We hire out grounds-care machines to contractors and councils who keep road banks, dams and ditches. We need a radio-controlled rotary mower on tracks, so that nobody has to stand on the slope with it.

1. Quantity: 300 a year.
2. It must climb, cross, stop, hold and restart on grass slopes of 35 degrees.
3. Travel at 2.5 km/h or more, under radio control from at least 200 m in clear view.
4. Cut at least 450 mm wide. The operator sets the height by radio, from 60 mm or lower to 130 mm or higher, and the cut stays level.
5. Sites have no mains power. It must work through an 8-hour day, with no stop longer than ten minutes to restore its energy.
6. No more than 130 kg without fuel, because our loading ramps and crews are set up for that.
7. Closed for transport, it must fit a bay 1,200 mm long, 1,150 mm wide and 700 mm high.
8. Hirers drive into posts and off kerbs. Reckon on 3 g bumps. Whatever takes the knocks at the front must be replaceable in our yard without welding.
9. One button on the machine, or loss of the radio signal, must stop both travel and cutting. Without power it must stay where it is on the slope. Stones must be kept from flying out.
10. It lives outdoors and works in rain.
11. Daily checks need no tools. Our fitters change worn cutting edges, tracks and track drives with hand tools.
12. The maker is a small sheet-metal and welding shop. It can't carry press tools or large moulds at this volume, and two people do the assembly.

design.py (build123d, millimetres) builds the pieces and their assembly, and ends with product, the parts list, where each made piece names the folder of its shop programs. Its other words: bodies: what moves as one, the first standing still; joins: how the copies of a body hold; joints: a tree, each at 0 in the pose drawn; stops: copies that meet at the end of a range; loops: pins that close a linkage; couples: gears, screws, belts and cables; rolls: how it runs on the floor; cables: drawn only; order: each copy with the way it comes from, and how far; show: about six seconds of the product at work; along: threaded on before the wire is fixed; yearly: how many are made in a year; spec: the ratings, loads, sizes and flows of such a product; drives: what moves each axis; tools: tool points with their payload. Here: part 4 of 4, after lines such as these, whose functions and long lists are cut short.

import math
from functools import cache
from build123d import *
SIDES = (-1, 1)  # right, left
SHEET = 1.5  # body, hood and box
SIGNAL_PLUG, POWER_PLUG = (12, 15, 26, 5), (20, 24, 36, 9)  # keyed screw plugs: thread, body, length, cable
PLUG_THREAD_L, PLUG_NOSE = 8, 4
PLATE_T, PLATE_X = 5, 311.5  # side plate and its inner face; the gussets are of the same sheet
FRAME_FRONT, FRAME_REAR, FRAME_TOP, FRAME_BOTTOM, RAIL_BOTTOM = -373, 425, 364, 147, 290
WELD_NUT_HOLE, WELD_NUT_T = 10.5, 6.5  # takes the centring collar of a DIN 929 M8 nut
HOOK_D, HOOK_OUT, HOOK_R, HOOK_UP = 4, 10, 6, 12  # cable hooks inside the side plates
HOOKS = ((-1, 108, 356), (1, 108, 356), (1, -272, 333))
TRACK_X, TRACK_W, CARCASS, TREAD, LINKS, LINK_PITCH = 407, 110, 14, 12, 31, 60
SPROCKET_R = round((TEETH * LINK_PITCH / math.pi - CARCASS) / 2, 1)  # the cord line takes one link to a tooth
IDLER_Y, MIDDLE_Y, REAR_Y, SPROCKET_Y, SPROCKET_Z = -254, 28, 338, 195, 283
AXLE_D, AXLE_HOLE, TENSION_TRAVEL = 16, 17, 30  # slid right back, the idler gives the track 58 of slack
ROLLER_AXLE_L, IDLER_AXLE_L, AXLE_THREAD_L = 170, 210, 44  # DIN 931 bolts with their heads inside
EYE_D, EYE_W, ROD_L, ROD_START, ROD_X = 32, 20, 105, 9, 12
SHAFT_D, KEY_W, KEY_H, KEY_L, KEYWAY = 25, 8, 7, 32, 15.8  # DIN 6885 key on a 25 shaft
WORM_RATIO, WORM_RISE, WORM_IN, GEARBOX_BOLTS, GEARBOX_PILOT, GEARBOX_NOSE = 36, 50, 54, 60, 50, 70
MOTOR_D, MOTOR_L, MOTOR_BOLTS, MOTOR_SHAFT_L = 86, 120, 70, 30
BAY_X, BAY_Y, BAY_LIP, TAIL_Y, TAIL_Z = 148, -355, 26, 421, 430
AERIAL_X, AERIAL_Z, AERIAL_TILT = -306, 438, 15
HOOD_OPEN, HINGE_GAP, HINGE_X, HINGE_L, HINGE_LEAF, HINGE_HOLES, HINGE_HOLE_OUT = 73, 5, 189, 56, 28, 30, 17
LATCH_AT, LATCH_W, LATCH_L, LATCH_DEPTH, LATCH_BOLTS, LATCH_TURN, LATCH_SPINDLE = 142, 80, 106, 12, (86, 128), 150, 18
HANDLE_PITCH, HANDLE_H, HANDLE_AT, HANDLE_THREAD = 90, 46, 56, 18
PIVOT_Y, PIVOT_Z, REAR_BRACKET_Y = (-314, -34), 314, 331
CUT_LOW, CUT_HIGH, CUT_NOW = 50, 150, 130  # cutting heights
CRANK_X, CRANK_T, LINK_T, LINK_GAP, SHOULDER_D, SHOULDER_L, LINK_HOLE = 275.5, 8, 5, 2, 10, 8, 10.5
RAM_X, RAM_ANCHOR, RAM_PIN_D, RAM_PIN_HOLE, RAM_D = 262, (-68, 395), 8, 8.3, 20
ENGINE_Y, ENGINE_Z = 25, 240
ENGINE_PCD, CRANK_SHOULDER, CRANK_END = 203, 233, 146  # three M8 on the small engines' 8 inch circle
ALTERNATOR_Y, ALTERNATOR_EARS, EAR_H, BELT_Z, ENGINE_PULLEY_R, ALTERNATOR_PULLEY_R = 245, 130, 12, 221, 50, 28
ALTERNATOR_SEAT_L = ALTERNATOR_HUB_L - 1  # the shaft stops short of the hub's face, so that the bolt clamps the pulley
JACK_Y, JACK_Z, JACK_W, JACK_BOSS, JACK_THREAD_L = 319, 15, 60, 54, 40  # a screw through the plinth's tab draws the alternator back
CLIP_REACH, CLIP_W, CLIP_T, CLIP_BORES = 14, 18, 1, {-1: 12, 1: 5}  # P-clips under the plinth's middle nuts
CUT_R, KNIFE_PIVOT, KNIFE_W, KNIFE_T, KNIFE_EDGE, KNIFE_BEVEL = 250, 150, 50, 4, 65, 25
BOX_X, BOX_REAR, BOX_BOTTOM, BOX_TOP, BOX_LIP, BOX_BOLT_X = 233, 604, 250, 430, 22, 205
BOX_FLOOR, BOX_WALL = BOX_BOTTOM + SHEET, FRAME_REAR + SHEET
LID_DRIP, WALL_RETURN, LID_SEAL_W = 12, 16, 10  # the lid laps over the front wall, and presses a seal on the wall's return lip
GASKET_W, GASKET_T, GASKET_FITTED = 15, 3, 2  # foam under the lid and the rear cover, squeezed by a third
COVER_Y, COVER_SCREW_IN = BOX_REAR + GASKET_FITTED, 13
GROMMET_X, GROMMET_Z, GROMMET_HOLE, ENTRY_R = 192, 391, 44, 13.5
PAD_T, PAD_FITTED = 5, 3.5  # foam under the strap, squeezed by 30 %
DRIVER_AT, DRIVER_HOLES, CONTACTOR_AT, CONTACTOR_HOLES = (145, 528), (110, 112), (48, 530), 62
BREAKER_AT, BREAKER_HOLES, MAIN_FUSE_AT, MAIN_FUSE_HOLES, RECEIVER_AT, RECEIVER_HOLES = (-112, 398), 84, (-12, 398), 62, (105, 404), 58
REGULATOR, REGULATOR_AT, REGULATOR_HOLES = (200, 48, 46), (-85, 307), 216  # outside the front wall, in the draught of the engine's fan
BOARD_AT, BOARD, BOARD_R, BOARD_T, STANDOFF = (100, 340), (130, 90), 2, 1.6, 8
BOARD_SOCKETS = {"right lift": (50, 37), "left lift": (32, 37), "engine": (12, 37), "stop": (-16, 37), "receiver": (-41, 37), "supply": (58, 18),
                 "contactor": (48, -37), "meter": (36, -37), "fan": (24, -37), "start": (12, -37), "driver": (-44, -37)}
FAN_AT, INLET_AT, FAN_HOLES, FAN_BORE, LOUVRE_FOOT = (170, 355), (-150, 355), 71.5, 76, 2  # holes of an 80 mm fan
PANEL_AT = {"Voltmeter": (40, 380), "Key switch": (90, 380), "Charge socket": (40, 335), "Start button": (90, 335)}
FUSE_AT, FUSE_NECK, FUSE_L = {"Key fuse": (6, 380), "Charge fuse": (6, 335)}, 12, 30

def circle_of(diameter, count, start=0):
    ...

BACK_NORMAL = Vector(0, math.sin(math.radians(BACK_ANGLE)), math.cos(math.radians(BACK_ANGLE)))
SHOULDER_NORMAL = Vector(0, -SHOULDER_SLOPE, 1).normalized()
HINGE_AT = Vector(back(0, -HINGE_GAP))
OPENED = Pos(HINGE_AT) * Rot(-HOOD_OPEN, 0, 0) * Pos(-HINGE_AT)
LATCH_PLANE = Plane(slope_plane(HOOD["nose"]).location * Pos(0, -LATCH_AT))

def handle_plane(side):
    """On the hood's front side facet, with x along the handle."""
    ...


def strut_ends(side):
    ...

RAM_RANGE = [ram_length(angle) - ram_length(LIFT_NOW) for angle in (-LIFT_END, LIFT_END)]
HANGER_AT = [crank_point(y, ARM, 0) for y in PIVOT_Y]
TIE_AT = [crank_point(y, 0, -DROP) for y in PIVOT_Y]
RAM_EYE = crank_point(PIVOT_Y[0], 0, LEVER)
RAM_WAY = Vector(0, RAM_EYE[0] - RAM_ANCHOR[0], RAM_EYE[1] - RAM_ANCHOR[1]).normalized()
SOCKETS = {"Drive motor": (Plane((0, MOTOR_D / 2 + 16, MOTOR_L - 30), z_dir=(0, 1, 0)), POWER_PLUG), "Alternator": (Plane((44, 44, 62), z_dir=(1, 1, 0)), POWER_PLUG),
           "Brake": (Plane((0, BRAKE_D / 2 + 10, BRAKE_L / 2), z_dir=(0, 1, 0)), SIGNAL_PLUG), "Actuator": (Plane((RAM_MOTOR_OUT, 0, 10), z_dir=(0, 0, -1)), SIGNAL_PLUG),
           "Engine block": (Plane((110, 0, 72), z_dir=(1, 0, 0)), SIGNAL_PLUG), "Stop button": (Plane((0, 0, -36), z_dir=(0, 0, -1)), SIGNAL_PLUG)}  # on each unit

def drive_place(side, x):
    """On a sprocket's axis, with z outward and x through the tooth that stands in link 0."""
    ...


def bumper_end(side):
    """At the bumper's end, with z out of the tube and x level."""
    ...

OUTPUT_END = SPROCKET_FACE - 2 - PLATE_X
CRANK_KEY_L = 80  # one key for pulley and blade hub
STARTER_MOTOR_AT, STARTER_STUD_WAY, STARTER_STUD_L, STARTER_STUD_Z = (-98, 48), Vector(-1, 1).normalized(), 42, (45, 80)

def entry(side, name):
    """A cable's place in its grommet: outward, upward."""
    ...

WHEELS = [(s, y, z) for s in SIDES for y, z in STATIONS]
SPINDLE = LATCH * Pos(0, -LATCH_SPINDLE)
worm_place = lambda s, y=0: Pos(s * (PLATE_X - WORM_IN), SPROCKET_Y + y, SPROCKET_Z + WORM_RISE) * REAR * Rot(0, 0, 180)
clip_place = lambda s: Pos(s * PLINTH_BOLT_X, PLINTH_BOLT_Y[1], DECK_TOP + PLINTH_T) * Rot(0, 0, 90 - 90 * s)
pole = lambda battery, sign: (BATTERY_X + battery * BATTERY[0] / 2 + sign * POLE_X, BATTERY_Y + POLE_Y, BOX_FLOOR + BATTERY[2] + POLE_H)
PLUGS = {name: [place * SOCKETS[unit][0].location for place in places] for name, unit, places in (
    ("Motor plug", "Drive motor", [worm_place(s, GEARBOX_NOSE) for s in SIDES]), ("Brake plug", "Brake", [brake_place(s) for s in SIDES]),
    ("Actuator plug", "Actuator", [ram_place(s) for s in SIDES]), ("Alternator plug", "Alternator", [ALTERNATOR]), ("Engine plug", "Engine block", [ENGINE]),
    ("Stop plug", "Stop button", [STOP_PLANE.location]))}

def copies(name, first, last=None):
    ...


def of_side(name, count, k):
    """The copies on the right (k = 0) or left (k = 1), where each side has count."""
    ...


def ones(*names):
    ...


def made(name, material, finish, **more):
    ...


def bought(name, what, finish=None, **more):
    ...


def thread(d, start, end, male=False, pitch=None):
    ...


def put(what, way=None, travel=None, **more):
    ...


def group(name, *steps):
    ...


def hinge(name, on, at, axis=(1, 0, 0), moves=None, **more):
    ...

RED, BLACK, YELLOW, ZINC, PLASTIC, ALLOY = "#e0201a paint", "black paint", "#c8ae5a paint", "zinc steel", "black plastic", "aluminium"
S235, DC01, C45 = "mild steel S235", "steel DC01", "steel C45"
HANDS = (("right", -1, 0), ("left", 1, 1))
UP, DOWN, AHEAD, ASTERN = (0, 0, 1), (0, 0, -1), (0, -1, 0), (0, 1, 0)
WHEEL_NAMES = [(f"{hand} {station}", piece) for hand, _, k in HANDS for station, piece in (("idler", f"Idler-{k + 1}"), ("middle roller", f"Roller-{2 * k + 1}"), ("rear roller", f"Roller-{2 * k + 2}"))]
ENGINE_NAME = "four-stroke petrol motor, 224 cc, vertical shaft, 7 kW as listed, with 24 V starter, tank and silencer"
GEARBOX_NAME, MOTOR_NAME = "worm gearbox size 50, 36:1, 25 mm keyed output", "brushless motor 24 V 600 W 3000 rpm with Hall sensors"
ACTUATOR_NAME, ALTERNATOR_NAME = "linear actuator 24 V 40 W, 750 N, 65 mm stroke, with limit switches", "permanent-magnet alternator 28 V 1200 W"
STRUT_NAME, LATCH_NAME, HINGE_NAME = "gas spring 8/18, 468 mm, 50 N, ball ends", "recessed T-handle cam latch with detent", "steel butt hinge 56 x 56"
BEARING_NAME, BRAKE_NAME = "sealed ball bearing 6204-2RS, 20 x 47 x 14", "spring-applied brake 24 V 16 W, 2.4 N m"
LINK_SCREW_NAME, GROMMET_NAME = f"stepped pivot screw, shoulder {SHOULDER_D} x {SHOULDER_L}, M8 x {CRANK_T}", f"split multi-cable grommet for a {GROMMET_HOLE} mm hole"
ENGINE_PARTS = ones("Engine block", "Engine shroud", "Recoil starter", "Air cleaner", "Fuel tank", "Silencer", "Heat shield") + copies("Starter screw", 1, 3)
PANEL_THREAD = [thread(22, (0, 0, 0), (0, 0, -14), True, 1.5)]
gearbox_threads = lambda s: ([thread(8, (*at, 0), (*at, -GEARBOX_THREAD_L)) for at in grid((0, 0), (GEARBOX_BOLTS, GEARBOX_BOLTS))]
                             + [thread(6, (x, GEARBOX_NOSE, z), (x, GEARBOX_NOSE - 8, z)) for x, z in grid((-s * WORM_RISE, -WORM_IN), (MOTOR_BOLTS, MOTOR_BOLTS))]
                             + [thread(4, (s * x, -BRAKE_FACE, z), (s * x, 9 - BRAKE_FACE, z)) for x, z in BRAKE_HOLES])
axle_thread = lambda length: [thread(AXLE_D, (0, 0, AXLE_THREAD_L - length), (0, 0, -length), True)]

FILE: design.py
socket_thread = lambda unit: [thread(size[0], mouth.origin, mouth.from_local_coords((0, 0, -PLUG_THREAD_L - 2)), pitch=1) for mouth, size in [SOCKETS[unit]]]
link_thread = [thread(8, (0, 0, 0), (0, 0, -CRANK_T), True)]
hood_way = lambda way: list((OPENED * Pos(way)).position - OPENED.position)

PIECES = {
    **{k: v for name in ("Side plate", "Side rail", "Rear tube", "Rear bar", "Front tube", "Bumper post", "Right beam", "Left beam", "Gusset", "Tension lug", "Right anchor", "Left anchor",
                         "Cable hook", "Body bracket", "Strut pad", "Right strut bracket", "Left strut bracket") for k, v in made(name, S235, RED).items()},
    **{k: v for name in ("Body top", "Right cheek", "Left cheek", "Body back", "Hood", "Box tray", "Box lid", "Rear cover") for k, v in made(name, DC01, RED).items()},
    **{k: v for name in ("Bumper", "Lift tube", "Crank boss", "Lift crank", "Lift lever", "Tie rod", "Deck", "Hanger", "Slotted hanger", "Belt hatch", "Plinth", "Front strip", "Rear strip")
       for k, v in made(name, S235, BLACK).items()},
    **{k: v for name in ("Middle spacer", "Inner spacer", "Outer spacer", "Bumper sleeve") for k, v in made(name, S235, ZINC).items()},
    **{k: v for name in ("Flap", "Short flap", "Rear guard") for k, v in made(name, "rubber NR", "black rubber").items()},
    **made("Idler", "cast steel", BLACK), **made("Roller", "cast steel", BLACK), **made("Shaft cap", S235, ZINC), **made("Pulley washer", S235, ZINC),
    **made("Sprocket", C45, BLACK), **made("Sprocket hub", C45, "blackened steel"), **made("Blade hub", C45, "blackened steel"),
    **made("Tension eye", S235, "blackened steel"), **made("Pivot pin", C45, ZINC), **made("Actuator pin", C45, ZINC), **made("Knife bush", C45, "blackened steel"),
    **made("Carrier", "structural steel S355", BLACK), **made("Knife", "wear steel 450 HB", "blackened steel"),
    **made("Battery strap", DC01, BLACK), **made("Control board", "FR4", "green plastic"),
    **{k: v for name, size in (
        ("Bumper washer", "ISO7089 M10"), ("Bumper bolt", "ISO4017 M10x45"), ("Bracket bolt", "ISO4017 M8x25"), ("Bracket nut", "ISO7040 M8"), ("Axle washer", "ISO7089 M16"),
        ("Axle nut", "ISO7040 M16"), ("Tension rod", f"ROD M10x{ROD_L}"), ("Tension nut", "ISO4032 M10"), ("Motor bolt", "ISO4017 M6x16"), ("Gearbox bolt", "ISO4017 M8x20"),
        ("Sprocket bolt", "ISO4017 M8x16"), ("Shaft bolt", "ISO4017 M10x30"), ("Pivot washer", "ISO7089 M12"), ("Tie washer", "ISO7089 M10"),
        ("Pivot bolt", "ISO4017 M12x30"), ("Plinth bolt", "ISO4017 M8x20"), ("Box bolt", "ISO4017 M8x20"), ("Box nut", "ISO7040 M8"),
        ("Plinth nut", "ISO7040 M8"), ("Engine bolt", "ISO4017 M8x20"), ("Alternator washer", "ISO7089 M8"), ("Alternator nut", "ISO7040 M8"), ("Jack screw", "ISO4017 M8x50"),
        ("Pulley bolt", "ISO4017 M6x16"), ("Carrier bolt", "ISO4017 M8x16"), ("Blade bolt", "ISO4017 M10x40"), ("Knife bolt", "ISO4017 M10x30"), ("Knife nut", "ISO7040 M10"),
        ("Body bolt", "ISO4017 M8x16"), ("Hinge screw", "ISO7380 M5x12"), ("Hinge nut", "ISO7040 M5"), ("Handle screw", "ISO7380 M6x16"), ("Latch screw", "ISO7380 M4x10"),
        ("Latch nut", "ISO10511 M4"), ("Stud nut", "ISO4032 M8")) for k, v in bought(name, size, YELLOW).items()},
    **{k: v for name, size in (
        ("Pin clip", "DIN6799 6"), ("Flap nut", "ISO7040 M6"), ("Guard nut", "ISO7040 M6"), ("Brake screw", "ISO7380 M4x25"), ("Hatch clinch nut", "CLINCH M5"), ("Hatch screw", "ISO7380 M5x8"),
        ("Floor clinch nut", "CLINCH M4"), ("Wall clinch nut", "CLINCH M4"), ("Strap clinch nut", "CLINCH M5"), ("Lid clinch nut", "CLINCH M5"), ("Cover clinch nut", "CLINCH M5"),
        ("Standoff", f"STANDOFF M3x{STANDOFF}"), ("Board screw", "ISO7380 M3x6"), ("Wall screw", "ISO7380 M4x8"), ("Floor screw", "ISO7380 M4x8"), ("Strap screw", "ISO7380 M5x8"),
        ("Lid screw", "ISO7380 M5x8"), ("Cover screw", "ISO7380 M5x10"), ("Fan screw", "ISO7380 M4x35"), ("Fan nut", "ISO10511 M4"),
        ("Inlet screw", "ISO7380 M4x10"), ("Inlet nut", "ISO10511 M4"), ("Regulator clinch nut", "CLINCH M4"), ("Regulator screw", "ISO7380 M4x8")) for k, v in bought(name, size).items()},
    **bought("Bearing outer ring", BEARING_NAME, "steel", material="steel", grams=70), **bought("Bearing inner ring", BEARING_NAME, "steel", material="steel", grams=36),
    **bought("Flap screw", "ISO7380 M6x20", "blackened steel"), **bought("Guard screw", "ISO7380 M6x20", "blackened steel"),
    **bought("Weld nut", "DIN 929 weld nut M8", RED, material="steel", threads=[thread(8, (0, 0, 0), (0, 0, WELD_NUT_T))]),
    **{k: v for name, length in (("Idler axle", IDLER_AXLE_L), ("Roller axle", ROLLER_AXLE_L)) for k, v in bought(
        name, f"DIN 931 hexagon bolt M{AXLE_D} x {length}, 8.8", YELLOW, material="steel", threads=axle_thread(length)).items()},
    **bought("Alternator bolt", "ISO 8678 cup head bolt M8 x 30 with a short square neck", YELLOW, material="steel", threads=[thread(8, (0, 0, -8), (0, 0, -30), True)]),
    **{k: v for name, s in (("Starter clip", -1), ("Engine lead clip", 1)) for k, v in bought(name, f"rubber-lined P-clip {CLIP_BORES[s]} mm, for M8", ZINC, material="steel").items()},
    **{k: v for names, size, rating, grams in ((("Motor plug", "Alternator plug"), POWER_PLUG, "3 x 40 A and 7 signals", 40),
                                               (("Brake plug", "Actuator plug", "Engine plug", "Stop plug"), SIGNAL_PLUG, "4 x 12 A", 12)) for name in names for k, v in bought(
        name, f"keyed screw plug M{size[0]} x 1, IP67, {rating}", PLASTIC, material="PA6", grams=grams, threads=[thread(size[0], (0, 0, 0), (0, 0, -PLUG_THREAD_L), True, 1)]).items()},
    **bought("Pivot circlip", "DIN 471 circlip 20 x 1.2", "blackened steel", material="spring steel"),
    **bought("Bumper plug", "ribbed tube plug 50 x 25", PLASTIC, material="LDPE", flexible=True),
    **bought("Track", f"rubber track {TRACK_W} wide, {LINKS} links of {LINK_PITCH}, steel cords", "black rubber", material="rubber", grams=6300),
    **bought("Right gearbox", GEARBOX_NAME, "dark grey paint", material="aluminium", grams=1500, threads=gearbox_threads(-1)),
    **bought("Left gearbox", GEARBOX_NAME, "dark grey paint", material="aluminium", grams=1500, threads=gearbox_threads(1)),
    **bought("Gearbox output", GEARBOX_NAME, "steel", material="steel", grams=1400, threads=[thread(10, (0, 0, OUTPUT_END), (0, 0, OUTPUT_END - 26))]),
    **bought("Gearbox worm", GEARBOX_NAME, "steel", material="steel", grams=300),
    **bought("Drive motor", MOTOR_NAME, BLACK, material="aluminium", grams=2000, threads=socket_thread("Drive motor")), **bought("Drive rotor", MOTOR_NAME, "steel", material="steel", grams=950),
    **bought("Brake", BRAKE_NAME, ZINC, material="steel", grams=490, threads=socket_thread("Brake")), **bought("Brake disc", BRAKE_NAME, "steel", material="steel", grams=75),
    **bought("Sprocket key", f"DIN 6885 key 8 x 7 x {KEY_L}", "steel", material="steel"), **bought("Crank key", f"DIN 6885 key 8 x 7 x {CRANK_KEY_L}", "steel", material="steel"),
    **bought("Pivot bush", "flanged sintered bronze bush 20 x 25 x 20, oiled", "bronze", material="bronze"),
    **bought("Tie screw", LINK_SCREW_NAME, "blackened steel", material="steel", threads=link_thread),
    **bought("Hanger screw", LINK_SCREW_NAME, "blackened steel", material="steel", threads=link_thread),
    **bought("Actuator", ACTUATOR_NAME, BLACK, material="aluminium", grams=480, threads=socket_thread("Actuator")), **bought("Actuator motor", ACTUATOR_NAME, ZINC, material="steel", grams=370),
    **bought("Actuator ram", ACTUATOR_NAME, "chrome", material="stainless steel", grams=200),
    **bought("Engine block", ENGINE_NAME, "dark grey paint", material="aluminium", grams=7400,
             threads=[thread(8, (*at, 0), (*at, 20)) for at in circle_of(ENGINE_PCD, 3, 90)] + socket_thread("Engine block")),
    **bought("Starter screw", ENGINE_NAME, ZINC, material="steel"),
    **bought("Crankshaft", ENGINE_NAME, "steel", material="steel", grams=4600, threads=[thread(10, (0, 0, CRANK_END - ENGINE_Z), (0, 0, CRANK_END - ENGINE_Z + 26))]),
    **bought("Engine shroud", ENGINE_NAME, PLASTIC, material="PP", grams=600), **bought("Recoil starter", ENGINE_NAME, PLASTIC, material="PA6", grams=600),
    **bought("Air cleaner", ENGINE_NAME, PLASTIC, material="PP", grams=400), **bought("Fuel tank", ENGINE_NAME, PLASTIC, material="HDPE", grams=500),
    **bought("Silencer", ENGINE_NAME, "blackened steel", material="steel", grams=750), **bought("Heat shield", ENGINE_NAME, "blackened steel", material="steel", grams=150),
    **bought("Engine pulley", "V pulley SPZ 100, bore 25 with keyway", ALLOY, material="aluminium"),
    **bought("Alternator pulley", "V pulley SPZ 56, bore 15 with keyway", ALLOY, material="aluminium"),
    **bought("Belt", "cogged V-belt XPZ 687", "black rubber", material="rubber"),
    **bought("Alternator", ALTERNATOR_NAME, ALLOY, material="aluminium", grams=2000,
             threads=[thread(8, (0, JACK_BOSS, JACK_Z), (0, JACK_BOSS - JACK_THREAD_L, JACK_Z)), *socket_thread("Alternator")]),
    **bought("Alternator rotor", ALTERNATOR_NAME, "steel", material="steel", grams=1200,
             threads=[thread(6, (0, 0, CRANK_SHOULDER - ENGINE_Z - ALTERNATOR_SEAT_L), (0, 0, CRANK_SHOULDER - ENGINE_Z - ALTERNATOR_SEAT_L + 16))]),
    **bought("Right grommet", GROMMET_NAME, "black rubber", material="rubber EPDM"), **bought("Left grommet", GROMMET_NAME, "black rubber", material="rubber EPDM"),
    **bought("Battery pad", f"self-adhesive EPDM foam tape 30 x {PAD_T}, cut to length", "black rubber", material="foam"),
    **bought("Lid seal", f"self-adhesive closed-cell EPDM foam tape {LID_SEAL_W} x {GASKET_T}, cut to length", "black rubber", material="foam"),
    **bought("Cover gasket", f"self-adhesive closed-cell EPDM foam tape {GASKET_W} x {GASKET_T}, cut to length", "black rubber", material="foam"),
    **bought("Pole boot", "insulating boot for a battery terminal", "black rubber", material="rubber EPDM"),
    **{k: v for name, amps in (("Key fuse", 10), ("Charge fuse", 5)) for k, v in bought(
        name, f"panel fuse holder with a 5 x 20 fuse, 32 V {amps} A", PLASTIC, material="PA6", grams=10, threads=[thread(FUSE_NECK, (0, 0, 0), (0, 0, -10), True, 1)]).items()},
    **bought("Fuse nut", "panel nut M12 x 1", PLASTIC, material="PA6", threads=[thread(FUSE_NECK, (0, 0, 0), (0, 0, 3), pitch=1)]),
    **bought("Breaker", "surface-mount circuit breaker 48 V 80 A", PLASTIC, material="bakelite", grams=130),
    **bought("Regulator", "finned MOSFET rectifier and float regulator 27.4 V 45 A, IP67", ALLOY, material="aluminium", grams=700),
    **bought("Regulator fuse", "MIDI fuse holder with its fuse, 32 V 60 A", PLASTIC, material="PA6", grams=50),
    **bought("Receiver", "2.4 GHz radio receiver 5 V, 7 channels, 500 m, with failsafe", PLASTIC, material="ABS", grams=20),
    **bought("Motor driver", "two-channel brushless motor driver 24 V 2 x 45 A, 2 x 60 A for 2 s, with brake outputs, settable current limit, start boost and ramp", ALLOY, material="aluminium", grams=650),
    **bought("Contactor", "contactor 100 A, coil 24 V 6 W", PLASTIC, material="bakelite", grams=280),
    **bought("Battery", "sealed lead battery 12 V 12 Ah, screw terminals", "dark grey plastic", material="ABS", grams=3500),
    **bought("Fan", "fan 80 x 25, 24 V 2 W", PLASTIC, material="PBT-GF30", grams=80),
    **bought("Louvre", "louvred rain cover for an 80 mm fan", PLASTIC, material="ABS", grams=25),
    **bought("Voltmeter", "22 mm panel voltmeter 5 to 60 V", PLASTIC, material="PC", grams=20, threads=PANEL_THREAD),
    **bought("Key switch", "22 mm key switch 24 V 10 A", "chrome", material="zinc", grams=60, threads=PANEL_THREAD),
    **bought("Charge socket", "22 mm charging socket 24 V 5 A", PLASTIC, material="PA6", grams=25, threads=PANEL_THREAD),
    **bought("Start button", "22 mm push button 24 V 10 A", "green plastic", material="PA6", grams=35, threads=PANEL_THREAD),
    **bought("Stop button", "22 mm emergency stop button, 40 mm head, 1 NC + 1 NO, 24 V 10 A", "red plastic", material="PA6", grams=50, threads=PANEL_THREAD + socket_thread("Stop button")),
    **bought("Panel nut", "panel nut M22 x 1.5", PLASTIC, material="PA6", threads=[thread(22, (0, 0, 0), (0, 0, 5), pitch=1.5)]),
    **bought("Aerial", "2.4 GHz stub aerial on a bulkhead elbow", PLASTIC, material="ABS", grams=25, threads=[thread(6, (0, 0, 0), (0, 0, -10), True, 0.75)]),
    **bought("Aerial nut", "bulkhead nut M6 x 0.75", "brass", material="brass", threads=[thread(6, (0, 0, 0), (0, 0, 2), pitch=0.75)]),
    **bought("Hinge base", HINGE_NAME, RED, material="steel"), **bought("Hinge flap", HINGE_NAME, RED, material="steel"),
    **bought("Edge trim", "EPDM clip-on edge trim, cut to length", "black rubber", material="rubber EPDM"),
    **bought("Handle", f"bow handle, {HANDLE_PITCH} mm centres, M6", PLASTIC, material="PA6", threads=[thread(6, (s * HANDLE_PITCH / 2, 0, 0), (s * HANDLE_PITCH / 2, 0, HANDLE_THREAD)) for s in SIDES]),
    **bought("Latch pan", LATCH_NAME, BLACK, material="steel"), **bought("Latch cam", LATCH_NAME, YELLOW, material="steel"),
    **bought("Ball stud", "gas-spring ball stud, 10 mm ball, M8 x 13", ZINC, material="steel", threads=[thread(8, (0, 0, 0), (0, 0, -13), True)]),
    **bought("Strut tube", STRUT_NAME, BLACK, material="steel", grams=160), **bought("Strut rod", STRUT_NAME, "chrome", material="steel", grams=100),
}

HANGERS = [*copies("Hanger", 1, 2), *copies("Slotted hanger", 1, 2)]
BODIES = {
    "frame": ["Side plate-1"],
    **{name: [piece, *of_side("Bearing outer ring", 2, n)] for n, (name, piece) in enumerate(WHEEL_NAMES)},
    "lift": ["Lift tube-1", "Lift crank-1", "Lift crank-3", *copies("Lift lever", 1, 2), "Pivot bush-1", "Pivot bush-4", "Tie screw-1", "Tie screw-3", "Tie washer-1", "Tie washer-3", "Hanger screw-1", "Hanger screw-3"],
    "deck": [*ones("Deck", "Short flap", "Front strip", "Rear guard", "Rear strip", "Plinth", "Alternator", "Belt", "Jack screw", "Starter clip", "Engine lead clip"),
             *ones("Alternator plug", "Engine plug"), *ENGINE_PARTS, *HANGERS, *copies("Flap", 1, 3), *copies("Belt hatch", 1, 2), *copies("Alternator nut", 1, 2),
             *copies("Flap screw", 1, 8), *copies("Flap nut", 1, 8), *copies("Guard screw", 1, 5), *copies("Guard nut", 1, 5), *copies("Plinth bolt", 1, 6), *copies("Plinth nut", 1, 6),
             *copies("Engine bolt", 1, 3), *copies("Alternator washer", 1, 2), *copies("Alternator bolt", 1, 2), *copies("Hatch clinch nut", 1, 6), *copies("Hatch screw", 1, 6)],
    "blade": [*ones("Crankshaft", "Crank key", "Engine pulley", "Blade hub", "Carrier", "Blade bolt"), "Shaft cap-3", *copies("Carrier bolt", 1, 4), *copies("Knife bush", 1, 2),
              *copies("Knife bolt", 1, 2), *copies("Knife nut", 1, 2)],
    "alternator": ones("Alternator rotor", "Alternator pulley", "Pulley washer", "Pulley bolt"),
    "hood": [*ones("Hood", "Right strut bracket", "Left strut bracket", "Edge trim", "Latch pan"), *copies("Hinge flap", 1, 2), *copies("Hinge screw", 5, 8), *copies("Hinge nut", 5, 8),
             *copies("Handle", 1, 2), *copies("Handle screw", 1, 4), *copies("Latch screw", 1, 4), *copies("Latch nut", 1, 4), *copies("Ball stud", 3, 4), *copies("Stud nut", 3, 4)],
    "latch": ["Latch cam-1"],
}
JOINTS = [
    hinge("lift", "frame", (0, PIVOT_Y[0], PIVOT_Z)),
    hinge("deck", "lift", (0, *HANGER_AT[0])),
    hinge("blade", "deck", (0, ENGINE_Y, ENGINE_Z), DOWN),  # clockwise from above
    hinge("alternator", "deck", (0, ALTERNATOR_Y, ENGINE_Z), DOWN),
    hinge("hood", "frame", HINGE_AT, range=[0, HOOD_OPEN], holds_by=["Strut tube-1", "Strut rod-1"]),
    hinge("latch", "hood", SPINDLE.position, -Vector(hood_way(LATCH_PLANE.z_dir)), range=[0, LATCH_TURN], holds_by=["Latch pan-1", "Latch cam-1"]),
    *(hinge(name, "frame", (s * TRACK_X, y, z)) for (name, _), (s, y, z) in zip(WHEEL_NAMES, WHEELS)),
]
# Every steel thread without a locknut or a second nut is set with medium threadlocker.
# The axle nuts are tightened to 100 N m and no more: an M16's full torque would crush the spacers.
# Welds are MIG. The corner seams of body, cheeks, hood and deck are welded too, and ground flush; no bead is drawn
JOINS = [
    ["Body top-1", "Body back-1", "weld"], *(["Deck-1", c, "weld"] for c in HANGERS),
    *([f"Cable hook-{n}", f"Side plate-{1 + (s > 0)}", "weld"] for n, (s, _, _) in enumerate(HOOKS, 1)),
    *([c, "Deck-1", "press"] for c in copies("Hatch clinch nut", 1, 6)),
    ["Battery pad-1", "Battery strap-1", "glue"], ["Lid seal-1", "Box tray-1", "glue"], ["Cover gasket-1", "Rear cover-1", "glue"],
    *([c, f"Battery-{n // 2 + 1}", "press"] for n, c in enumerate(copies("Pole boot", 1, 4))),
    ["Edge trim-1", "Hood-1", "clamp"],
    *([piece, ring, "press"] for n, (_, piece) in enumerate(WHEEL_NAMES) for ring in of_side("Bearing outer ring", 2, n)),
    *([f"{part} spacer-{n + 1}", ring, "press"] for n in range(len(WHEELS)) for part, ring in zip(("Inner", "Outer"), of_side("Bearing inner ring", 2, n))),
    *([c, "Box tray-1", "press"] for name, count in (("Floor clinch nut", 6), ("Wall clinch nut", 6), ("Regulator clinch nut", 2), ("Strap clinch nut", 2), ("Lid clinch nut", 6),
                                                      ("Cover clinch nut", 3), ("Standoff", 6)) for c in copies(name, 1, count)),
    *([c, "Box lid-1", "press"] for c in copies("Cover clinch nut", 4, 6)),
    *([c, f"Body bracket-{n // 2 + 1}", "weld"] for n, c in enumerate(copies("Weld nut", 1, 12))),
]
LOOPS, DRIVES = [], [{"joint": "blade", "by": ["Engine block-1", "Crankshaft-1"], "rated": 14, "peak": 14, "speed": 2800 * 6}]
COUPLES = [{"follows": "alternator", "drive": "blade", "between": ["Alternator pulley-1", "Engine pulley-1"], "belt": "Belt-1"}]
for hand, s, k in HANDS:
    n, Hand, low, high = k + 1, hand.title(), *strut_ends(s)
    BODIES |= {
        f"{hand} sprocket": [f"{name}-{n}" for name in ("Gearbox output", "Sprocket key", "Sprocket hub", "Sprocket", "Shaft cap", "Shaft bolt")] + of_side("Sprocket bolt", 4, k),
        f"{hand} rotor": [f"Drive rotor-{n}", f"Gearbox worm-{n}", f"Brake disc-{n}"],
        f"{hand} crank": [f"Crank boss-{n}", f"Lift crank-{2 * n}", f"Tie screw-{2 * n}", f"Tie washer-{2 * n}", f"Hanger screw-{2 * n}", *copies("Pivot bush", 3 * n - 1, 3 * n)],
        f"{hand} tie rod": [f"Tie rod-{n}"],
        f"{hand} actuator": [f"Actuator-{n}", f"Actuator motor-{n}", f"Actuator plug-{n}", f"Actuator pin-{2 * n - 1}", f"Pin clip-{2 * n - 1}"],
        f"{hand} ram": [f"Actuator ram-{n}", f"Actuator pin-{2 * n}", f"Pin clip-{2 * n}"],
        f"{hand} knife": [f"Knife-{n}"], f"{hand} strut": [f"Strut tube-{n}"], f"{hand} strut rod": [f"Strut rod-{n}"],
    }
    JOINTS += [
        hinge(f"{hand} sprocket", "frame", (s * TRACK_X, SPROCKET_Y, SPROCKET_Z)),
        hinge(f"{hand} rotor", "frame", worm_place(s).position, ASTERN),
        hinge(f"{hand} crank", "frame", (s * CRANK_X, PIVOT_Y[1], PIVOT_Z)),
        hinge(f"{hand} tie rod", "lift", (s * (CRANK_X + CRANK_T), *TIE_AT[0])),
        hinge(f"{hand} actuator", "frame", (s * RAM_X, *RAM_ANCHOR)),
        {"name": f"{hand} ram", "type": "slide", "on": f"{hand} actuator", "moves": f"{hand} ram", "at": [s * RAM_X, *RAM_EYE], "axis": list(RAM_WAY), "range": RAM_RANGE},
        hinge(f"{hand} knife", "blade", (s * KNIFE_PIVOT, ENGINE_Y, CUT_NOW), UP, holds_by="load"),  # spinning throws it outward; it swings back from a stone
        {"name": f"{hand} strut", "type": "ball", "on": "frame", "moves": f"{hand} strut", "at": list(low), "axis": [1, 0, 0]},
        {"name": f"{hand} strut rod", "type": "slide", "on": f"{hand} strut", "moves": f"{hand} strut rod", "at": list(high), "axis": list((high - low).normalized())},
    ]
    LOOPS += [
        {"between": ["deck", f"{hand} crank"], "type": "slot", "along": [0, 1, 0], "at": [s * CRANK_X, *HANGER_AT[1]], "axis": [1, 0, 0]},
        {"between": [f"{hand} crank", f"{hand} tie rod"], "at": [s * (CRANK_X + CRANK_T), *TIE_AT[1]], "axis": [1, 0, 0]},
        {"between": [f"{hand} ram", "lift"], "at": [s * RAM_X, *RAM_EYE], "axis": [1, 0, 0]},
        {"between": [f"{hand} strut rod", "hood"], "type": "ball", "at": list(high), "axis": [1, 0, 0]},
    ]
    COUPLES += [
        {"follows": f"{hand} rotor", "drive": f"{hand} sprocket", "ratio": WORM_RATIO, "between": [f"Gearbox worm-{n}", f"Gearbox output-{n}"], "unit": True},
        *({"follows": name, "drive": f"{hand} sprocket", "between": [piece, f"Sprocket-{n}"], "belt": f"Track-{n}"} for name, piece in WHEEL_NAMES[3 * k:3 * n]),
    ]
    # The worm is stiff from rest, so for a hill start the limit is 60 A at standstill, for 2 s at most, and falls to 32 A at 900 rpm.
    DRIVES += [  # Without power the brake holds each track with 86 N m, where that slope asks 40, and the lead screw holds the ram
        {"joint": f"{hand} sprocket", "by": [f"Drive motor-{n}", f"Drive rotor-{n}"], "rated": 48, "peak": 58, "speed": 3000 * 6 / WORM_RATIO, "brake": True},
        {"joint": f"{hand} ram", "by": [f"Actuator-{n}", f"Actuator ram-{n}"], "rated": 750, "peak": 900, "speed": 8},
    ]
    JOINS += [
        *([f"Side plate-{n}", c, "weld"] for c in (f"Side rail-{n}", "Rear tube-1", *copies("Rear bar", 1, 2), f"Bumper post-{n}", f"{Hand} beam-1", f"{Hand} anchor-1", *of_side("Gusset", 3, k))),
        *([f"{Hand} beam-1", c, "weld"] for c in (*of_side("Gusset", 3, k), *of_side("Tension lug", 2, k))),
        *(["Lift tube-1", c, "weld"] for c in (f"Lift crank-{2 * n - 1}", f"Lift lever-{n}")),
        [f"Bumper post-{n}", "Front tube-1", "weld"], [f"Crank boss-{n}", f"Lift crank-{2 * n}", "weld"],
        [f"{Hand} cheek-1", "Body top-1", "weld"], [f"{Hand} cheek-1", "Body back-1", "weld"], [f"{Hand} cheek-1", f"Strut pad-{n}", "weld"], [f"{Hand} strut bracket-1", "Hood-1", "weld"],
        [f"Pivot bush-{3 * n - 2}", "Lift tube-1", "press"], *([c, f"Crank boss-{n}", "press"] for c in copies("Pivot bush", 3 * n - 1, 3 * n)),
        [f"Bumper plug-{n}", "Bumper-1", "press"], [f"{Hand} grommet-1", "Box tray-1", "snap"], [f"Pivot circlip-{n}", f"Pivot pin-{2 * n}", "snap"],
        *([f"Pin clip-{j}", f"Actuator pin-{j}", "snap"] for j in (2 * n - 1, 2 * n)),
    ]


def each_side(name, count, way, travel):
    """Two steps: the right copies, then the left ones, from outside (way = 1) or from inside (way = -1)."""
    return [put(of_side(name, count, k), (s * way, 0, 0), travel) for _, s, k in HANDS]


def wheel_steps(n):
    """Each spacer is pressed into its bearing first; the bearing is then pressed in by its outer ring."""
    (name, piece), (s, y, _) = WHEEL_NAMES[n], WHEELS[n]
    out, into = (s, 0, 0), (-s, 0, 0)
    bearing = lambda part, j, way: group(f"{name} {part.lower()} bearing", put(f"{part} spacer-{n + 1}"), put([f"Bearing outer ring-{j}", f"Bearing inner ring-{j}"], way, 25))
    eye = lambda j, way: [put(f"Tension eye-{2 * (n // 3) + j}", way, 40)] * (y == IDLER_Y)
    return [bearing("Inner", 2 * n + 1, out), bearing("Outer", 2 * n + 2, into),
            group(name, put(piece), put(f"@{name} inner bearing", into, 30), put(f"Middle spacer-{n + 1}", out, 40), put(f"@{name} outer bearing", out, 30)),
            put(f"@{name}", DOWN, 200), *eye(1, into), put(piece.replace("-", " axle-"), into, 220), *eye(2, out), put(f"Axle washer-{n + 1}", out, 35), put(f"Axle nut-{n + 1}", out, 35)]


def plug_steps(*names):
    return [put(f"{name}-{n}", Plane(place).z_dir, 15) for name in names for n, place in enumerate(PLUGS[name], 1)]


def drive_steps(hand, s, k):
    n, out = k + 1, (s, 0, 0)
    return [group(f"{hand} drive", put([f"{hand.title()} gearbox-1", f"Gearbox output-{n}", f"Gearbox worm-{n}"]), put([f"Drive motor-{n}", f"Drive rotor-{n}"], ASTERN, 45),
                  put(of_side("Motor bolt", 4, k), ASTERN, 25), put([f"Brake-{n}", f"Brake disc-{n}"], AHEAD, 20), put(of_side("Brake screw", 3, k), AHEAD, 30)),
            put(f"@{hand} drive", path=[[-s * 110, 0, 0], [0, 0, 250]]), put(of_side("Gearbox bolt", 4, k), out, 25),
            put(f"Sprocket key-{n}", (drive_place(s, 0) * Pos(1, 0, 0)).position - drive_place(s, 0).position, 15),
            put(f"Sprocket hub-{n}", out, 60), put(f"Sprocket-{n}", out, 80), put(of_side("Sprocket bolt", 4, k), out, 30), put(f"Shaft cap-{n}", out, 20), put(f"Shaft bolt-{n}", out, 35),
            put(f"Track-{n}", in_place="wound")]  # the endless track goes on with the idler slid back, and over the sprocket last


HEEL_OUT, BACK_OUT, LATCH_OUT = hood_way(BACK_NORMAL), BACK_NORMAL, Vector(hood_way(LATCH_PLANE.z_dir))
# Each weldment is coated after its last weld, before anything is pressed or screwed to it
ORDER = [
    put("Side plate-1"), put("Rear tube-1", (1, 0, 0), 30), put("Side plate-2", (1, 0, 0), 30), put(copies("Rear bar", 1, 2), ASTERN, 20),
    put(copies("Bumper post", 1, 2), UP, 100), put("Front tube-1", AHEAD, 50),
    *each_side("Side rail", 1, 1, 40), put("Right beam-1", (-1, 0, 0), 30), put("Left beam-1", (1, 0, 0), 30), *each_side("Gusset", 3, 1, 160),
    put(["Tension lug-2", "Tension lug-3"], (-1, 0, 0), 40), put(["Tension lug-1", "Tension lug-4"], (1, 0, 0), 40), put(ones("Right anchor", "Left anchor"), UP, 60),
    put(copies("Cable hook", 1, len(HOOKS)), UP, 40),
    *(step for n in range(6) for step in wheel_steps(n)),
    put([f"Tension nut-{j}" for j in (1, 3, 5, 7)], DOWN, 40), put(copies("Tension rod", 1, 4), ASTERN, 110), put([f"Tension nut-{j}" for j in (2, 4, 6, 8)], ASTERN, 45),
    group("power unit", put("Plinth-1"), put(ones("Alternator", "Alternator rotor"), UP, 60), put(copies("Alternator bolt", 1, 2), DOWN, 35), put(copies("Alternator washer", 1, 2), UP, 20),
          put(copies("Alternator nut", 1, 2), UP, 20), put("Jack screw-1", ASTERN, 55), put("Alternator pulley-1", DOWN, 35), put("Pulley washer-1", DOWN, 15), put("Pulley bolt-1", DOWN, 20),
          put([*ENGINE_PARTS, "Crankshaft-1"], UP, 120), put(copies("Engine bolt", 1, 3), DOWN, 30), put("Crank key-1", (1, 0, 0), 15), put("Engine pulley-1", DOWN, 100),
          put("Belt-1", in_place="wound")),  # the endless belt is laid on with the alternator slid forward
    group("cutter", put("Carrier-1"), put(copies("Knife", 1, 2), DOWN, 15), put(copies("Knife bush", 1, 2), DOWN, 15), put(copies("Knife bolt", 1, 2), DOWN, 40), put(copies("Knife nut", 1, 2), UP, 25)),
    group("bare deck", put("Deck-1"), *each_side("Hanger", 1, 1, 20), *each_side("Slotted hanger", 1, 1, 20), put(copies("Hatch clinch nut", 1, 6), UP, 10),
          put([*copies("Flap", 1, 3), "Short flap-1"], DOWN, 40), put("Front strip-1", DOWN, 120), put(copies("Flap screw", 1, 8), AHEAD, 30), put(copies("Flap nut", 1, 8), ASTERN, 20),
          put("Rear guard-1", ASTERN, 20), put("Rear strip-1", ASTERN, 20), put(copies("Guard screw", 1, 5), ASTERN, 30), put(copies("Guard nut", 1, 5), AHEAD, 20)),
    group("lift shaft", put("Lift tube-1"), *each_side("Lift lever", 1, 1, 60), put("Lift crank-1", (-1, 0, 0), 45), put("Lift crank-3", (1, 0, 0), 45),
          *(put(f"{name}-{j}", (s, 0, 0), 60) for name, numbers in (("Pivot bush", (1, 4)), ("Pivot pin", (1, 3))) for s, j in zip(SIDES, numbers))),
    *(group(f"{hand} rear crank", put(f"Crank boss-{n}"), put(f"Lift crank-{2 * n}", (s, 0, 0), 35), put(f"Pivot bush-{3 * n - 1}", (s, 0, 0), 25), put(f"Pivot bush-{3 * n}", (-s, 0, 0), 25),
              put(f"Pivot pin-{2 * n}", (s, 0, 0), 60), put(f"Pivot circlip-{n}", (-s, 0, 0), 15), put(f"Tie washer-{2 * n}", (s, 0, 0), 10), put(f"Tie rod-{n}", (s, 0, 0), 40),
              put(f"Tie screw-{2 * n}", (s, 0, 0), 25)) for hand, s, k in HANDS for n in [k + 1]),
    group("lift linkage", put("@lift shaft"), *(step for hand, s, k in HANDS for step in (
        put(f"Tie washer-{2 * k + 1}", (s, 0, 0), 10), put(f"@{hand} rear crank", (s, 0, 0), 60), put(f"Tie screw-{2 * k + 1}", (s, 0, 0), 25)))),
    *(step for j in range(1, 7) for s in [SIDES[j > 3]] for step in (group(f"bracket {j}", put(f"Body bracket-{j}"), put(of_side("Weld nut", 2, j - 1), (-s, 0, 0), 15)), put(f"@bracket {j}", (s, 0, 0), 30))),
    *each_side("Bracket bolt", 6, 1, 30), *each_side("Bracket nut", 6, -1, 16),
    put("@lift linkage", path=[[0, 0, -100], [0, -600, 0]]), *each_side("Pivot washer", 2, 1, 15), *each_side("Pivot bolt", 2, 1, 40),
    *(step for hand in HANDS for step in drive_steps(*hand)),
    put("@bare deck", DOWN, 300), *each_side("Hanger screw", 2, -1, 25),  # the deck is hung while it is light, and the driver has a straight way
    *(put([f"Actuator-{n}", f"Actuator motor-{n}", f"Actuator ram-{n}"], UP, 60) for n in (1, 2)), *each_side("Actuator pin", 2, -1, 35), put(copies("Pin clip", 1, 4), UP, 15),
    put("@power unit", UP, 320), put(copies("Plinth bolt", 1, 6), DOWN, 25), put(ones("Starter clip", "Engine lead clip"), UP, 20), put(copies("Plinth nut", 1, 6), UP, 20),
    put(copies("Belt hatch", 1, 2), DOWN, 100), put(copies("Hatch screw", 1, 6), DOWN, 15), put("Blade hub-1", DOWN, 100), put("@cutter", DOWN, 60),
    put(copies("Carrier bolt", 1, 4), DOWN, 25), put("Shaft cap-3", DOWN, 20), put("Blade bolt-1", DOWN, 50),
    *plug_steps("Motor plug", "Brake plug", "Actuator plug", "Alternator plug", "Engine plug"),
    group("tray", put("Box tray-1"), put([*copies("Floor clinch nut", 1, 6), *copies("Strap clinch nut", 1, 2)], DOWN, 10), put([*copies("Wall clinch nut", 1, 6), *copies("Standoff", 1, 6)], AHEAD, 15),
          *each_side("Lid clinch nut", 3, -1, 10), put(copies("Cover clinch nut", 1, 3), AHEAD, 10), put(copies("Regulator clinch nut", 1, 2), ASTERN, 10),
          put(ones("Right grommet", "Left grommet"), ASTERN, 15), put("Regulator-1", AHEAD, 20), put(copies("Regulator screw", 1, 2), AHEAD, 15), put("Lid seal-1", UP, 10)),
    put("@tray", ASTERN, 60), put(copies("Box bolt", 1, 4), ASTERN, 30), put(copies("Box nut", 1, 4), AHEAD, 16),
    put(ones("Control board", "Breaker", "Regulator fuse", "Receiver"), ASTERN, 40), put([*copies("Board screw", 1, 6), *copies("Wall screw", 1, 6)], ASTERN, 15),
    put(ones("Motor driver", "Contactor"), UP, 200), put(copies("Floor screw", 1, 6), UP, 15),
    group("padded strap", put("Battery strap-1"), put("Battery pad-1", DOWN, 110)),
    *(put(c, path=[[0, 0, BOX_LIP], [0, 200, 0]]) for c in copies("Battery", 1, 2)), put(copies("Pole boot", 1, 4), UP, 12),
    put("@padded strap", path=[[0, 0, BOX_LIP], [0, 200, 0]]), put(copies("Strap screw", 1, 2), UP, 15),
    group("lid", put("Box lid-1"), put(copies("Cover clinch nut", 4, 6), AHEAD, 10)), put("@lid", UP, 200), *each_side("Lid screw", 3, 1, 15),

    group("cover", put("Rear cover-1"), put("Cover gasket-1", AHEAD, 10), put(ones(*PANEL_AT, *FUSE_AT), ASTERN, 45), put([*copies("Panel nut", 1, 4), *copies("Fuse nut", 1, 2)], AHEAD, 45), put("Fan-1", AHEAD, 15),
          put(copies("Louvre", 1, 2), ASTERN, 15), put([*copies("Fan screw", 1, 4), *copies("Inlet screw", 1, 4)], ASTERN, 45), put([*copies("Fan nut", 1, 4), *copies("Inlet nut", 1, 4)], AHEAD, 15)),
    put("@cover", ASTERN, 60), put(copies("Cover screw", 1, 6), ASTERN, 15),
    group("body", put("Body top-1"), put(ones("Right cheek", "Left cheek"), UP, 60), put("Body back-1", BACK_OUT, 40), *each_side("Strut pad", 1, 1, 15),
          put("Stop button-1", SHOULDER_NORMAL, 45), put("Panel nut-5", -SHOULDER_NORMAL, 45), *plug_steps("Stop plug"),
          put("Aerial-1", ASTERN, 20), put("Aerial nut-1", AHEAD, 15), put("Ball stud-1", (1, 0, 0), 20), put("Ball stud-2", (-1, 0, 0), 20), *each_side("Stud nut", 1, 1, 15)),
    put("@body", UP, 250), *each_side("Body bolt", 6, 1, 22),
    *(put([f"Hinge base-{n}", f"Hinge flap-{n}"], AHEAD, 60) for n in (1, 2)), put(copies("Hinge screw", 1, 4), BACK_OUT, 15), put(copies("Hinge nut", 1, 4), -BACK_OUT, 15),
    group("fitted hood", put("Hood-1"), put(ones("Right strut bracket", "Left strut bracket"), hood_way(DOWN), 60),
          *(step for _, s, k in HANDS for way in [Vector(hood_way(handle_plane(s).z_dir))] for step in (
              put(f"Handle-{k + 1}", way, 20), put(of_side("Handle screw", 2, k), -way, 15), put(f"Ball stud-{k + 3}", (-s, 0, 0), 20), put(f"Stud nut-{k + 3}", (s, 0, 0), 11))),
          put(ones("Latch pan", "Latch cam"), LATCH_OUT, 40), put(copies("Latch screw", 1, 4), LATCH_OUT, 15), put(copies("Latch nut", 1, 4), -LATCH_OUT, 15),
          put("Edge trim-1", hood_way((0, -1, -1)), 40)),
    put("@fitted hood", HEEL_OUT, 60), put(copies("Hinge screw", 5, 8), HEEL_OUT, 15), put(copies("Hinge nut", 5, 8), -Vector(HEEL_OUT), 15),
    *(put([f"Strut tube-{k + 1}", f"Strut rod-{k + 1}"], (-s, 0, 0), 30) for _, s, k in HANDS),
    group("plugged bumper", put("Bumper-1"), put(copies("Bumper sleeve", 1, 4), ASTERN, 30), *(put(f"Bumper plug-{k + 1}", bumper_end(s).z_dir, 20) for _, s, k in HANDS)),
    put("@plugged bumper", AHEAD, 80), put(copies("Bumper washer", 1, 4), AHEAD, 10), put(copies("Bumper bolt", 1, 4), AHEAD, 55),
]


def cable(d, finish, start, *points):
    """start: the way it leaves its terminal. A point that ends in a body's name lies on that body."""
    at = [Vector(p[:3]) for p in points]
    ways = [Vector(start), *((b - a).normalized() + (c - b).normalized() for a, b, c in zip(at, at[1:], at[2:])), at[-1] - at[-2]]
    return {"d": d, "finish": finish, "through": [[p[3] if len(p) > 3 else "frame", list(v), list(way.normalized())] for p, v, way in zip(points, at, ways)]}


def grommet_way(side, name):
    """Outward through a grommet."""
    out, up = entry(side, name)
    return [(side * (GROMMET_X + out), FRAME_REAR + dy, GROMMET_Z + up) for dy in (14, 5, -4, -12)]


def in_hook(n, out):
    """Forward through a cable hook, so far from the side plate."""
    side, y, z = HOOKS[n]
    return (side * (PLATE_X - out), y, z + HOOK_D / 2 + 3)


def from_board(socket, up=0):
    u, v = BOARD_SOCKETS[socket]
    face = BOX_WALL - SHEET + STANDOFF + BOARD_T
    return [(BOARD_AT[0] - u, face + out, BOARD_AT[1] + v + up) for out in (0, 28)]


def to_panel(device, dx=0):
    x, z = PANEL_AT[device]
    return [(x + dx, COVER_Y + SHEET - 36 - out, z) for out in (16, 0)]


def to_fuse(fuse, dx):
    x, z = FUSE_AT[fuse]
    return [(x + dx, COVER_Y + SHEET - FUSE_L - out, z) for out in (16, 0)]


def to_plug(name, n=0, body="frame"):
    """Straight through the gland of a plug, to the contacts of its socket."""
    length = (POWER_PLUG if name in ("Motor plug", "Alternator plug") else SIGNAL_PLUG)[2]
    return [(*(PLUGS[name][n] * Pos(0, 0, z)).position, body) for z in (length + 14, length, -PLUG_THREAD_L - PLUG_NOSE - 0.5)]


def deck_loop(side, dx=0):
    """From a grommet, in an S that gives the deck its travel, and forward through the clip on the plinth."""
    x, y, z = (clip_place(side) * Pos(CLIP_REACH + CLIP_BORES[side] / 2 + dx, 0, CLIP_BORES[side] / 2 + CLIP_T + 0.5)).position
    loop = [(side * (out + 2 * dx), *at) for out, *at in ((184, 360, 384), (180, 305, 396), (176, 260, 372), (174, 266, 322), (172, 306, 288), (170, 310, 246))]
    return [*loop, (side * (166 + dx), 270, 222, "deck"), *((x, y + dy, z, "deck") for dy in (30, CLIP_W / 2, -CLIP_W / 2))]


def to_starter(stud):
    """From the clip up to a stud of the starter."""
    tip = Vector(*STARTER_MOTOR_AT, STARTER_STUD_Z[stud]) + Vector(0, ENGINE_Y, ENGINE_Z) + STARTER_STUD_WAY * STARTER_STUD_L
    return [(-161 - 8 * stud, 146, 226, "deck"), (-163 - 8 * stud, 136, tip.Z - 28, "deck"), *((*(tip + STARTER_STUD_WAY * out), "deck") for out in (20, 0))]


PLUS, MINUS, LEAD = "red rubber", "black rubber", "black rubber"
driver_pole = lambda dx, up=0: (DRIVER_AT[0] + dx, DRIVER_AT[1] - 38, BOX_FLOOR + 38 + up)
contactor_pole = lambda s, up=0: (CONTACTOR_AT[0], CONTACTOR_AT[1] + s * 13, BOX_FLOOR + 64 + up)
breaker_pole = lambda s, out=0: (BREAKER_AT[0] + s * 24, BOX_WALL + 40 + out, BREAKER_AT[1])
fuse_pole = lambda s, out=0: (MAIN_FUSE_AT[0] + s * 15, BOX_WALL + 30 + out, MAIN_FUSE_AT[1])
regulator_lead = lambda dx, dz, out=0: (REGULATOR_AT[0] + dx, FRAME_REAR - 9, REGULATOR_AT[1] + dz + out)
above = lambda at, up=10: (at[0], at[1], at[2] + up)
to_motor = lambda s: [(s * 207, 370, 396), (s * 206, 328, 418), (s * 214, 306, 460), (s * 240, 324, 484), (s * 256, 350, 466), *to_plug("Motor plug", s > 0)]
to_brake = lambda s: [*((s * (PLATE_X - WORM_IN), y, SPROCKET_Z + WORM_RISE + up) for y, up in ((GEARBOX_NOSE + SPROCKET_Y + MOTOR_L - 45, 43), (305, 48), (265, 54), (195, 66), (165, 99), (143, 111))),
                      *to_plug("Brake plug", s > 0)]
to_actuator = lambda s: [(s * 212, 385, 408), (s * 225, 335, 404), (s * 275, 280, 402), (s * 300, 170, 386), in_hook(s > 0, 9.5), (s * 301, 15, 384),
                         *to_plug("Actuator plug", s > 0, f"{HANDS[s > 0][0]} actuator")]

# 24 V, 80 A (10 mm2): two 12 V batteries in series > breaker > contactor > motor driver and starter. Nothing is tapped between the batteries, and every load lies behind the breaker.
#   Driver > each track motor (3 x 4 mm2, Hall and brake leads in one sheath, 32 A, and 60 A from rest) > its brake. The starter takes 45 A; relay K3 pulls its solenoid.
# 27.4 V, 45 A: alternator (3 x 4 mm2) > regulator > 60 A fuse > the breaker's battery stud. This is the batteries' float voltage, at which they limit their own current.
#   The charge socket lies on the same stud, behind its 5 A fuse.
# 24 V, 10 A: breaker > fuse > key switch > control board > lift actuators (relays K1 and K2, and a resettable fuse each), starter solenoid, fan and voltmeter.
#   On the board a 2 A fuse guards all but the lift and the starter solenoid.
#   The stop button's NC contact feeds the coils of the contactor and of all four relays. Pressed, unplugged or cut, it stops tracks, lift and starter, the brakes close,
#   and K4 drops and earths the ignition; so does the open breaker or key. The button's NO contact earths the ignition too.
# 5 V, 0.5 A: the board's converter > controller and receiver. The driver takes two speed signals from the board.
# On the board each lead has a plug of its own series or pin count; only the two lift leads are alike, with one pin-out.
CABLES = [
    cable(6, MINUS, UP, pole(-1, 1), above(pole(-1, 1)), (-120, 474, 381), (-102, 479, 386), (-84, 474, 381), above(pole(1, -1)), pole(1, -1)),
    cable(6, PLUS, UP, pole(1, 1), above(pole(1, 1)), (-38, 486, 386), (-64, 503, 396), breaker_pole(1, 18), breaker_pole(1)),
    cable(6, PLUS, ASTERN, breaker_pole(-1), (-118, 520, 398), (-20, 543, 385), contactor_pole(1, 24), contactor_pole(1)),
    cable(6, PLUS, UP, contactor_pole(-1), (70, 505, 340), driver_pole(-52, 25), driver_pole(-52)),
    cable(6, MINUS, UP, pole(-1, -1), above(pole(-1, -1)), (-168, 488, 378), (-140, 518, 372), (-60, 526, 368), (40, 505, 362), (96, 496, 345), driver_pole(-36, 22), driver_pole(-36)),
    cable(9, LEAD, UP, driver_pole(50), (202, 487, 350), (205, 464, 384), *grommet_way(1, "motor"), *to_motor(1)),
    cable(9, LEAD, UP, driver_pole(30), (172, 498, 352), (150, 514, 398), (100, 520, 412), (0, 520, 412), (-130, 520, 412), (-186, 502, 402), (-204, 466, 392), *grommet_way(-1, "motor"), *to_motor(-1)),
    cable(5, LEAD, ASTERN, *from_board("left lift"), (180, 472, 394), *grommet_way(1, "lift"), *to_actuator(1)),
    cable(5, LEAD, ASTERN, *from_board("right lift"), (20, 486, 410), (-150, 486, 418), (-194, 462, 406), *grommet_way(-1, "lift"), *to_actuator(-1)),
    cable(5, LEAD, ASTERN, *from_board("stop"), (150, 482, 396), (180, 464, 401), *grommet_way(1, "stop"), (190, 372, 408), (228, 290, 404), (290, 245, 408), (305, 170, 392), in_hook(1, 4),
          (306, 15, 341), (306, -40, 337), (306, -150, 337), in_hook(2, 6), (296, -302, 346), (292, -338, 368), (270, -372, 358), (232, -356, 338), *to_plug("Stop plug")),
    cable(5, LEAD, ASTERN, *from_board("engine"), (168, 464, 380), *grommet_way(1, "engine"), *deck_loop(1), (166, 115, 220, "deck"), (180, 62, 256, "deck"), (174, 30, 298, "deck"),
          *to_plug("Engine plug", body="deck")),
    cable(9, LEAD, (1, 0, 0), regulator_lead(REGULATOR[0] / 2, -12), (50, 412, 297), (110, 402, 315), (148, 385, 345), (146, 352, 332), (108, 344, 308, "deck"), *to_plug("Alternator plug", body="deck")),
    cable(6, PLUS, UP, contactor_pole(-1), (40, 512, 350), (0, 506, 378), (-80, 512, 380), (-150, 500, 386), (-183, 466, 381), *grommet_way(-1, "starter plus"), *deck_loop(-1, -3), *to_starter(0)),
    cable(6, MINUS, UP, driver_pole(-36), (100, 506, 340), (30, 532, 374), (-80, 534, 378), (-165, 510, 380), (-197, 468, 379), *grommet_way(-1, "starter minus"), *deck_loop(-1, 3), *to_starter(1)),
    cable(6, PLUS, UP, regulator_lead(-30, REGULATOR[1] / 2), (-116, 408, 356), (-128, 380, 392), (-160, 372, 402), (-180, 392, 400), *grommet_way(-1, "charge plus")[::-1],
          (-172, 470, 404), (-130, 496, 408), (-56, 494, 408), fuse_pole(-1, 18), fuse_pole(-1)),
    cable(6, PLUS, ASTERN, fuse_pole(1), (-6, 494, 398), (-48, 512, 400), breaker_pole(1, 18), breaker_pole(1)),
    cable(6, MINUS, UP, regulator_lead(-46, REGULATOR[1] / 2), (-132, 408, 354), (-140, 384, 380), (-162, 379, 390), (-177, 396, 390), *grommet_way(-1, "charge minus")[::-1],
          (-170, 470, 392), (-130, 506, 392), (0, 500, 390), (100, 488, 366), driver_pole(-20, 30), driver_pole(-20)),
    cable(3, MINUS, ASTERN, (RECEIVER_AT[0] - 14, BOX_WALL + 16, RECEIVER_AT[1]), (86, 462, 408), (40, 476, 416), (-140, 478, 416), (-186, 460, 408), *grommet_way(-1, "aerial"),
          (-196, 392, 414), (-230, 386, 432), (-285, 380, 438), (AERIAL_X, TAIL_Y - 22, AERIAL_Z), (AERIAL_X, TAIL_Y - 10, AERIAL_Z)),
    cable(4, LEAD, ASTERN, *from_board("receiver"), (130, 470, 400), (RECEIVER_AT[0] + 10, BOX_WALL + 28, RECEIVER_AT[1]), (RECEIVER_AT[0] + 10, BOX_WALL + 16, RECEIVER_AT[1])),
    *(cable(5, LEAD, AHEAD, *to_brake(s)) for s in SIDES),
    cable(4, PLUS, ASTERN, breaker_pole(-1), (-110, 530, 405), (-20, 540, 390), *to_fuse("Key fuse", -2)),
    cable(4, PLUS, AHEAD, *to_fuse("Key fuse", 2)[::-1], (28, 540, 392), (66, 538, 392), *to_panel("Key switch", -4)),
    cable(4, PLUS, ASTERN, *from_board("supply", -2.5), (75, 510, 372), *to_panel("Key switch", 4)),
    cable(4, MINUS, ASTERN, *from_board("supply", 2.5), (105, 478, 325), driver_pole(-6, 22), driver_pole(-6)),
    cable(4, LEAD, ASTERN, *from_board("driver"), driver_pole(12, 22), driver_pole(12)),
    cable(4, LEAD, ASTERN, *from_board("contactor"), (CONTACTOR_AT[0], 490, BOX_FLOOR + 32), (CONTACTOR_AT[0], CONTACTOR_AT[1] - 23, BOX_FLOOR + 30)),
    cable(3, LEAD, ASTERN, *from_board("fan"), (110, 490, 345), (135, 535, 338), (FAN_AT[0] - 30, COVER_Y - 40, FAN_AT[1] - 27), (FAN_AT[0] - 30, COVER_Y - 25, FAN_AT[1] - 27)),
    cable(3, LEAD, ASTERN, *from_board("start"), (92, 520, 340), *to_panel("Start button")),
    cable(3, LEAD, ASTERN, *from_board("meter"), (45, 515, 380), *to_panel("Voltmeter")),
    cable(4, PLUS, ASTERN, breaker_pole(1), (-70, 520, 390), (-10, 540, 366), *to_fuse("Charge fuse", -2)),
    cable(4, PLUS, AHEAD, *to_fuse("Charge fuse", 2)[::-1], (22, 540, 335), *to_panel("Charge socket", -4)),
    cable(4, MINUS, UP, driver_pole(-36), (108, 505, 325), (75, 535, 332), *to_panel("Charge socket", 4)),
]

product = {
    "name": "Radio-controlled tracked slope mower",
    "yearly": 300,
    "pieces": PIECES, "bodies": BODIES, "joins": JOINS, "joints": JOINTS, "loops": LOOPS, "couples": COUPLES, "drives": DRIVES, "cables": CABLES, "order": ORDER,
    "tools": [{"on": "Carrier-1", "at": [0, ENGINE_Y, CUT_NOW], "payload_kg": 0}],
    "rolls": {"along": [0, -1, 0], "wheels": []},  # it runs on its two tracks and steers by their speeds; no wheel touches the floor
    "stops": [{"joint": "hood", "at": HOOD_OPEN, "between": ["Edge trim-1", "Body top-1"]}, {"joint": "hood", "at": 0, "between": ["Strut rod-1", "Strut tube-1"]}],
    "show": [{"move": {"hood": HOOD_OPEN}, "seconds": 1.2}, {"move": {"latch": LATCH_TURN}, "seconds": 0.4},
             {"move": {"right ram": math.ceil(RAM_RANGE[0]), "blade": 720}, "seconds": 1.2},
             {"move": {"roll": round(math.tau * (SPROCKET_R + CARCASS / 2)), "right sprocket": 360, "left sprocket": 360, "blade": 2880}, "seconds": 2, "steady": True},
             {"move": {"right ram": math.floor(RAM_RANGE[1]), "blade": 3600}, "seconds": 1.2}],
    "spec": {"size": [1050, 1020, None], "grams": 130000, "volts": 24, "loads": [{"joint": "right sprocket", "newton_metres": 48}]},
}
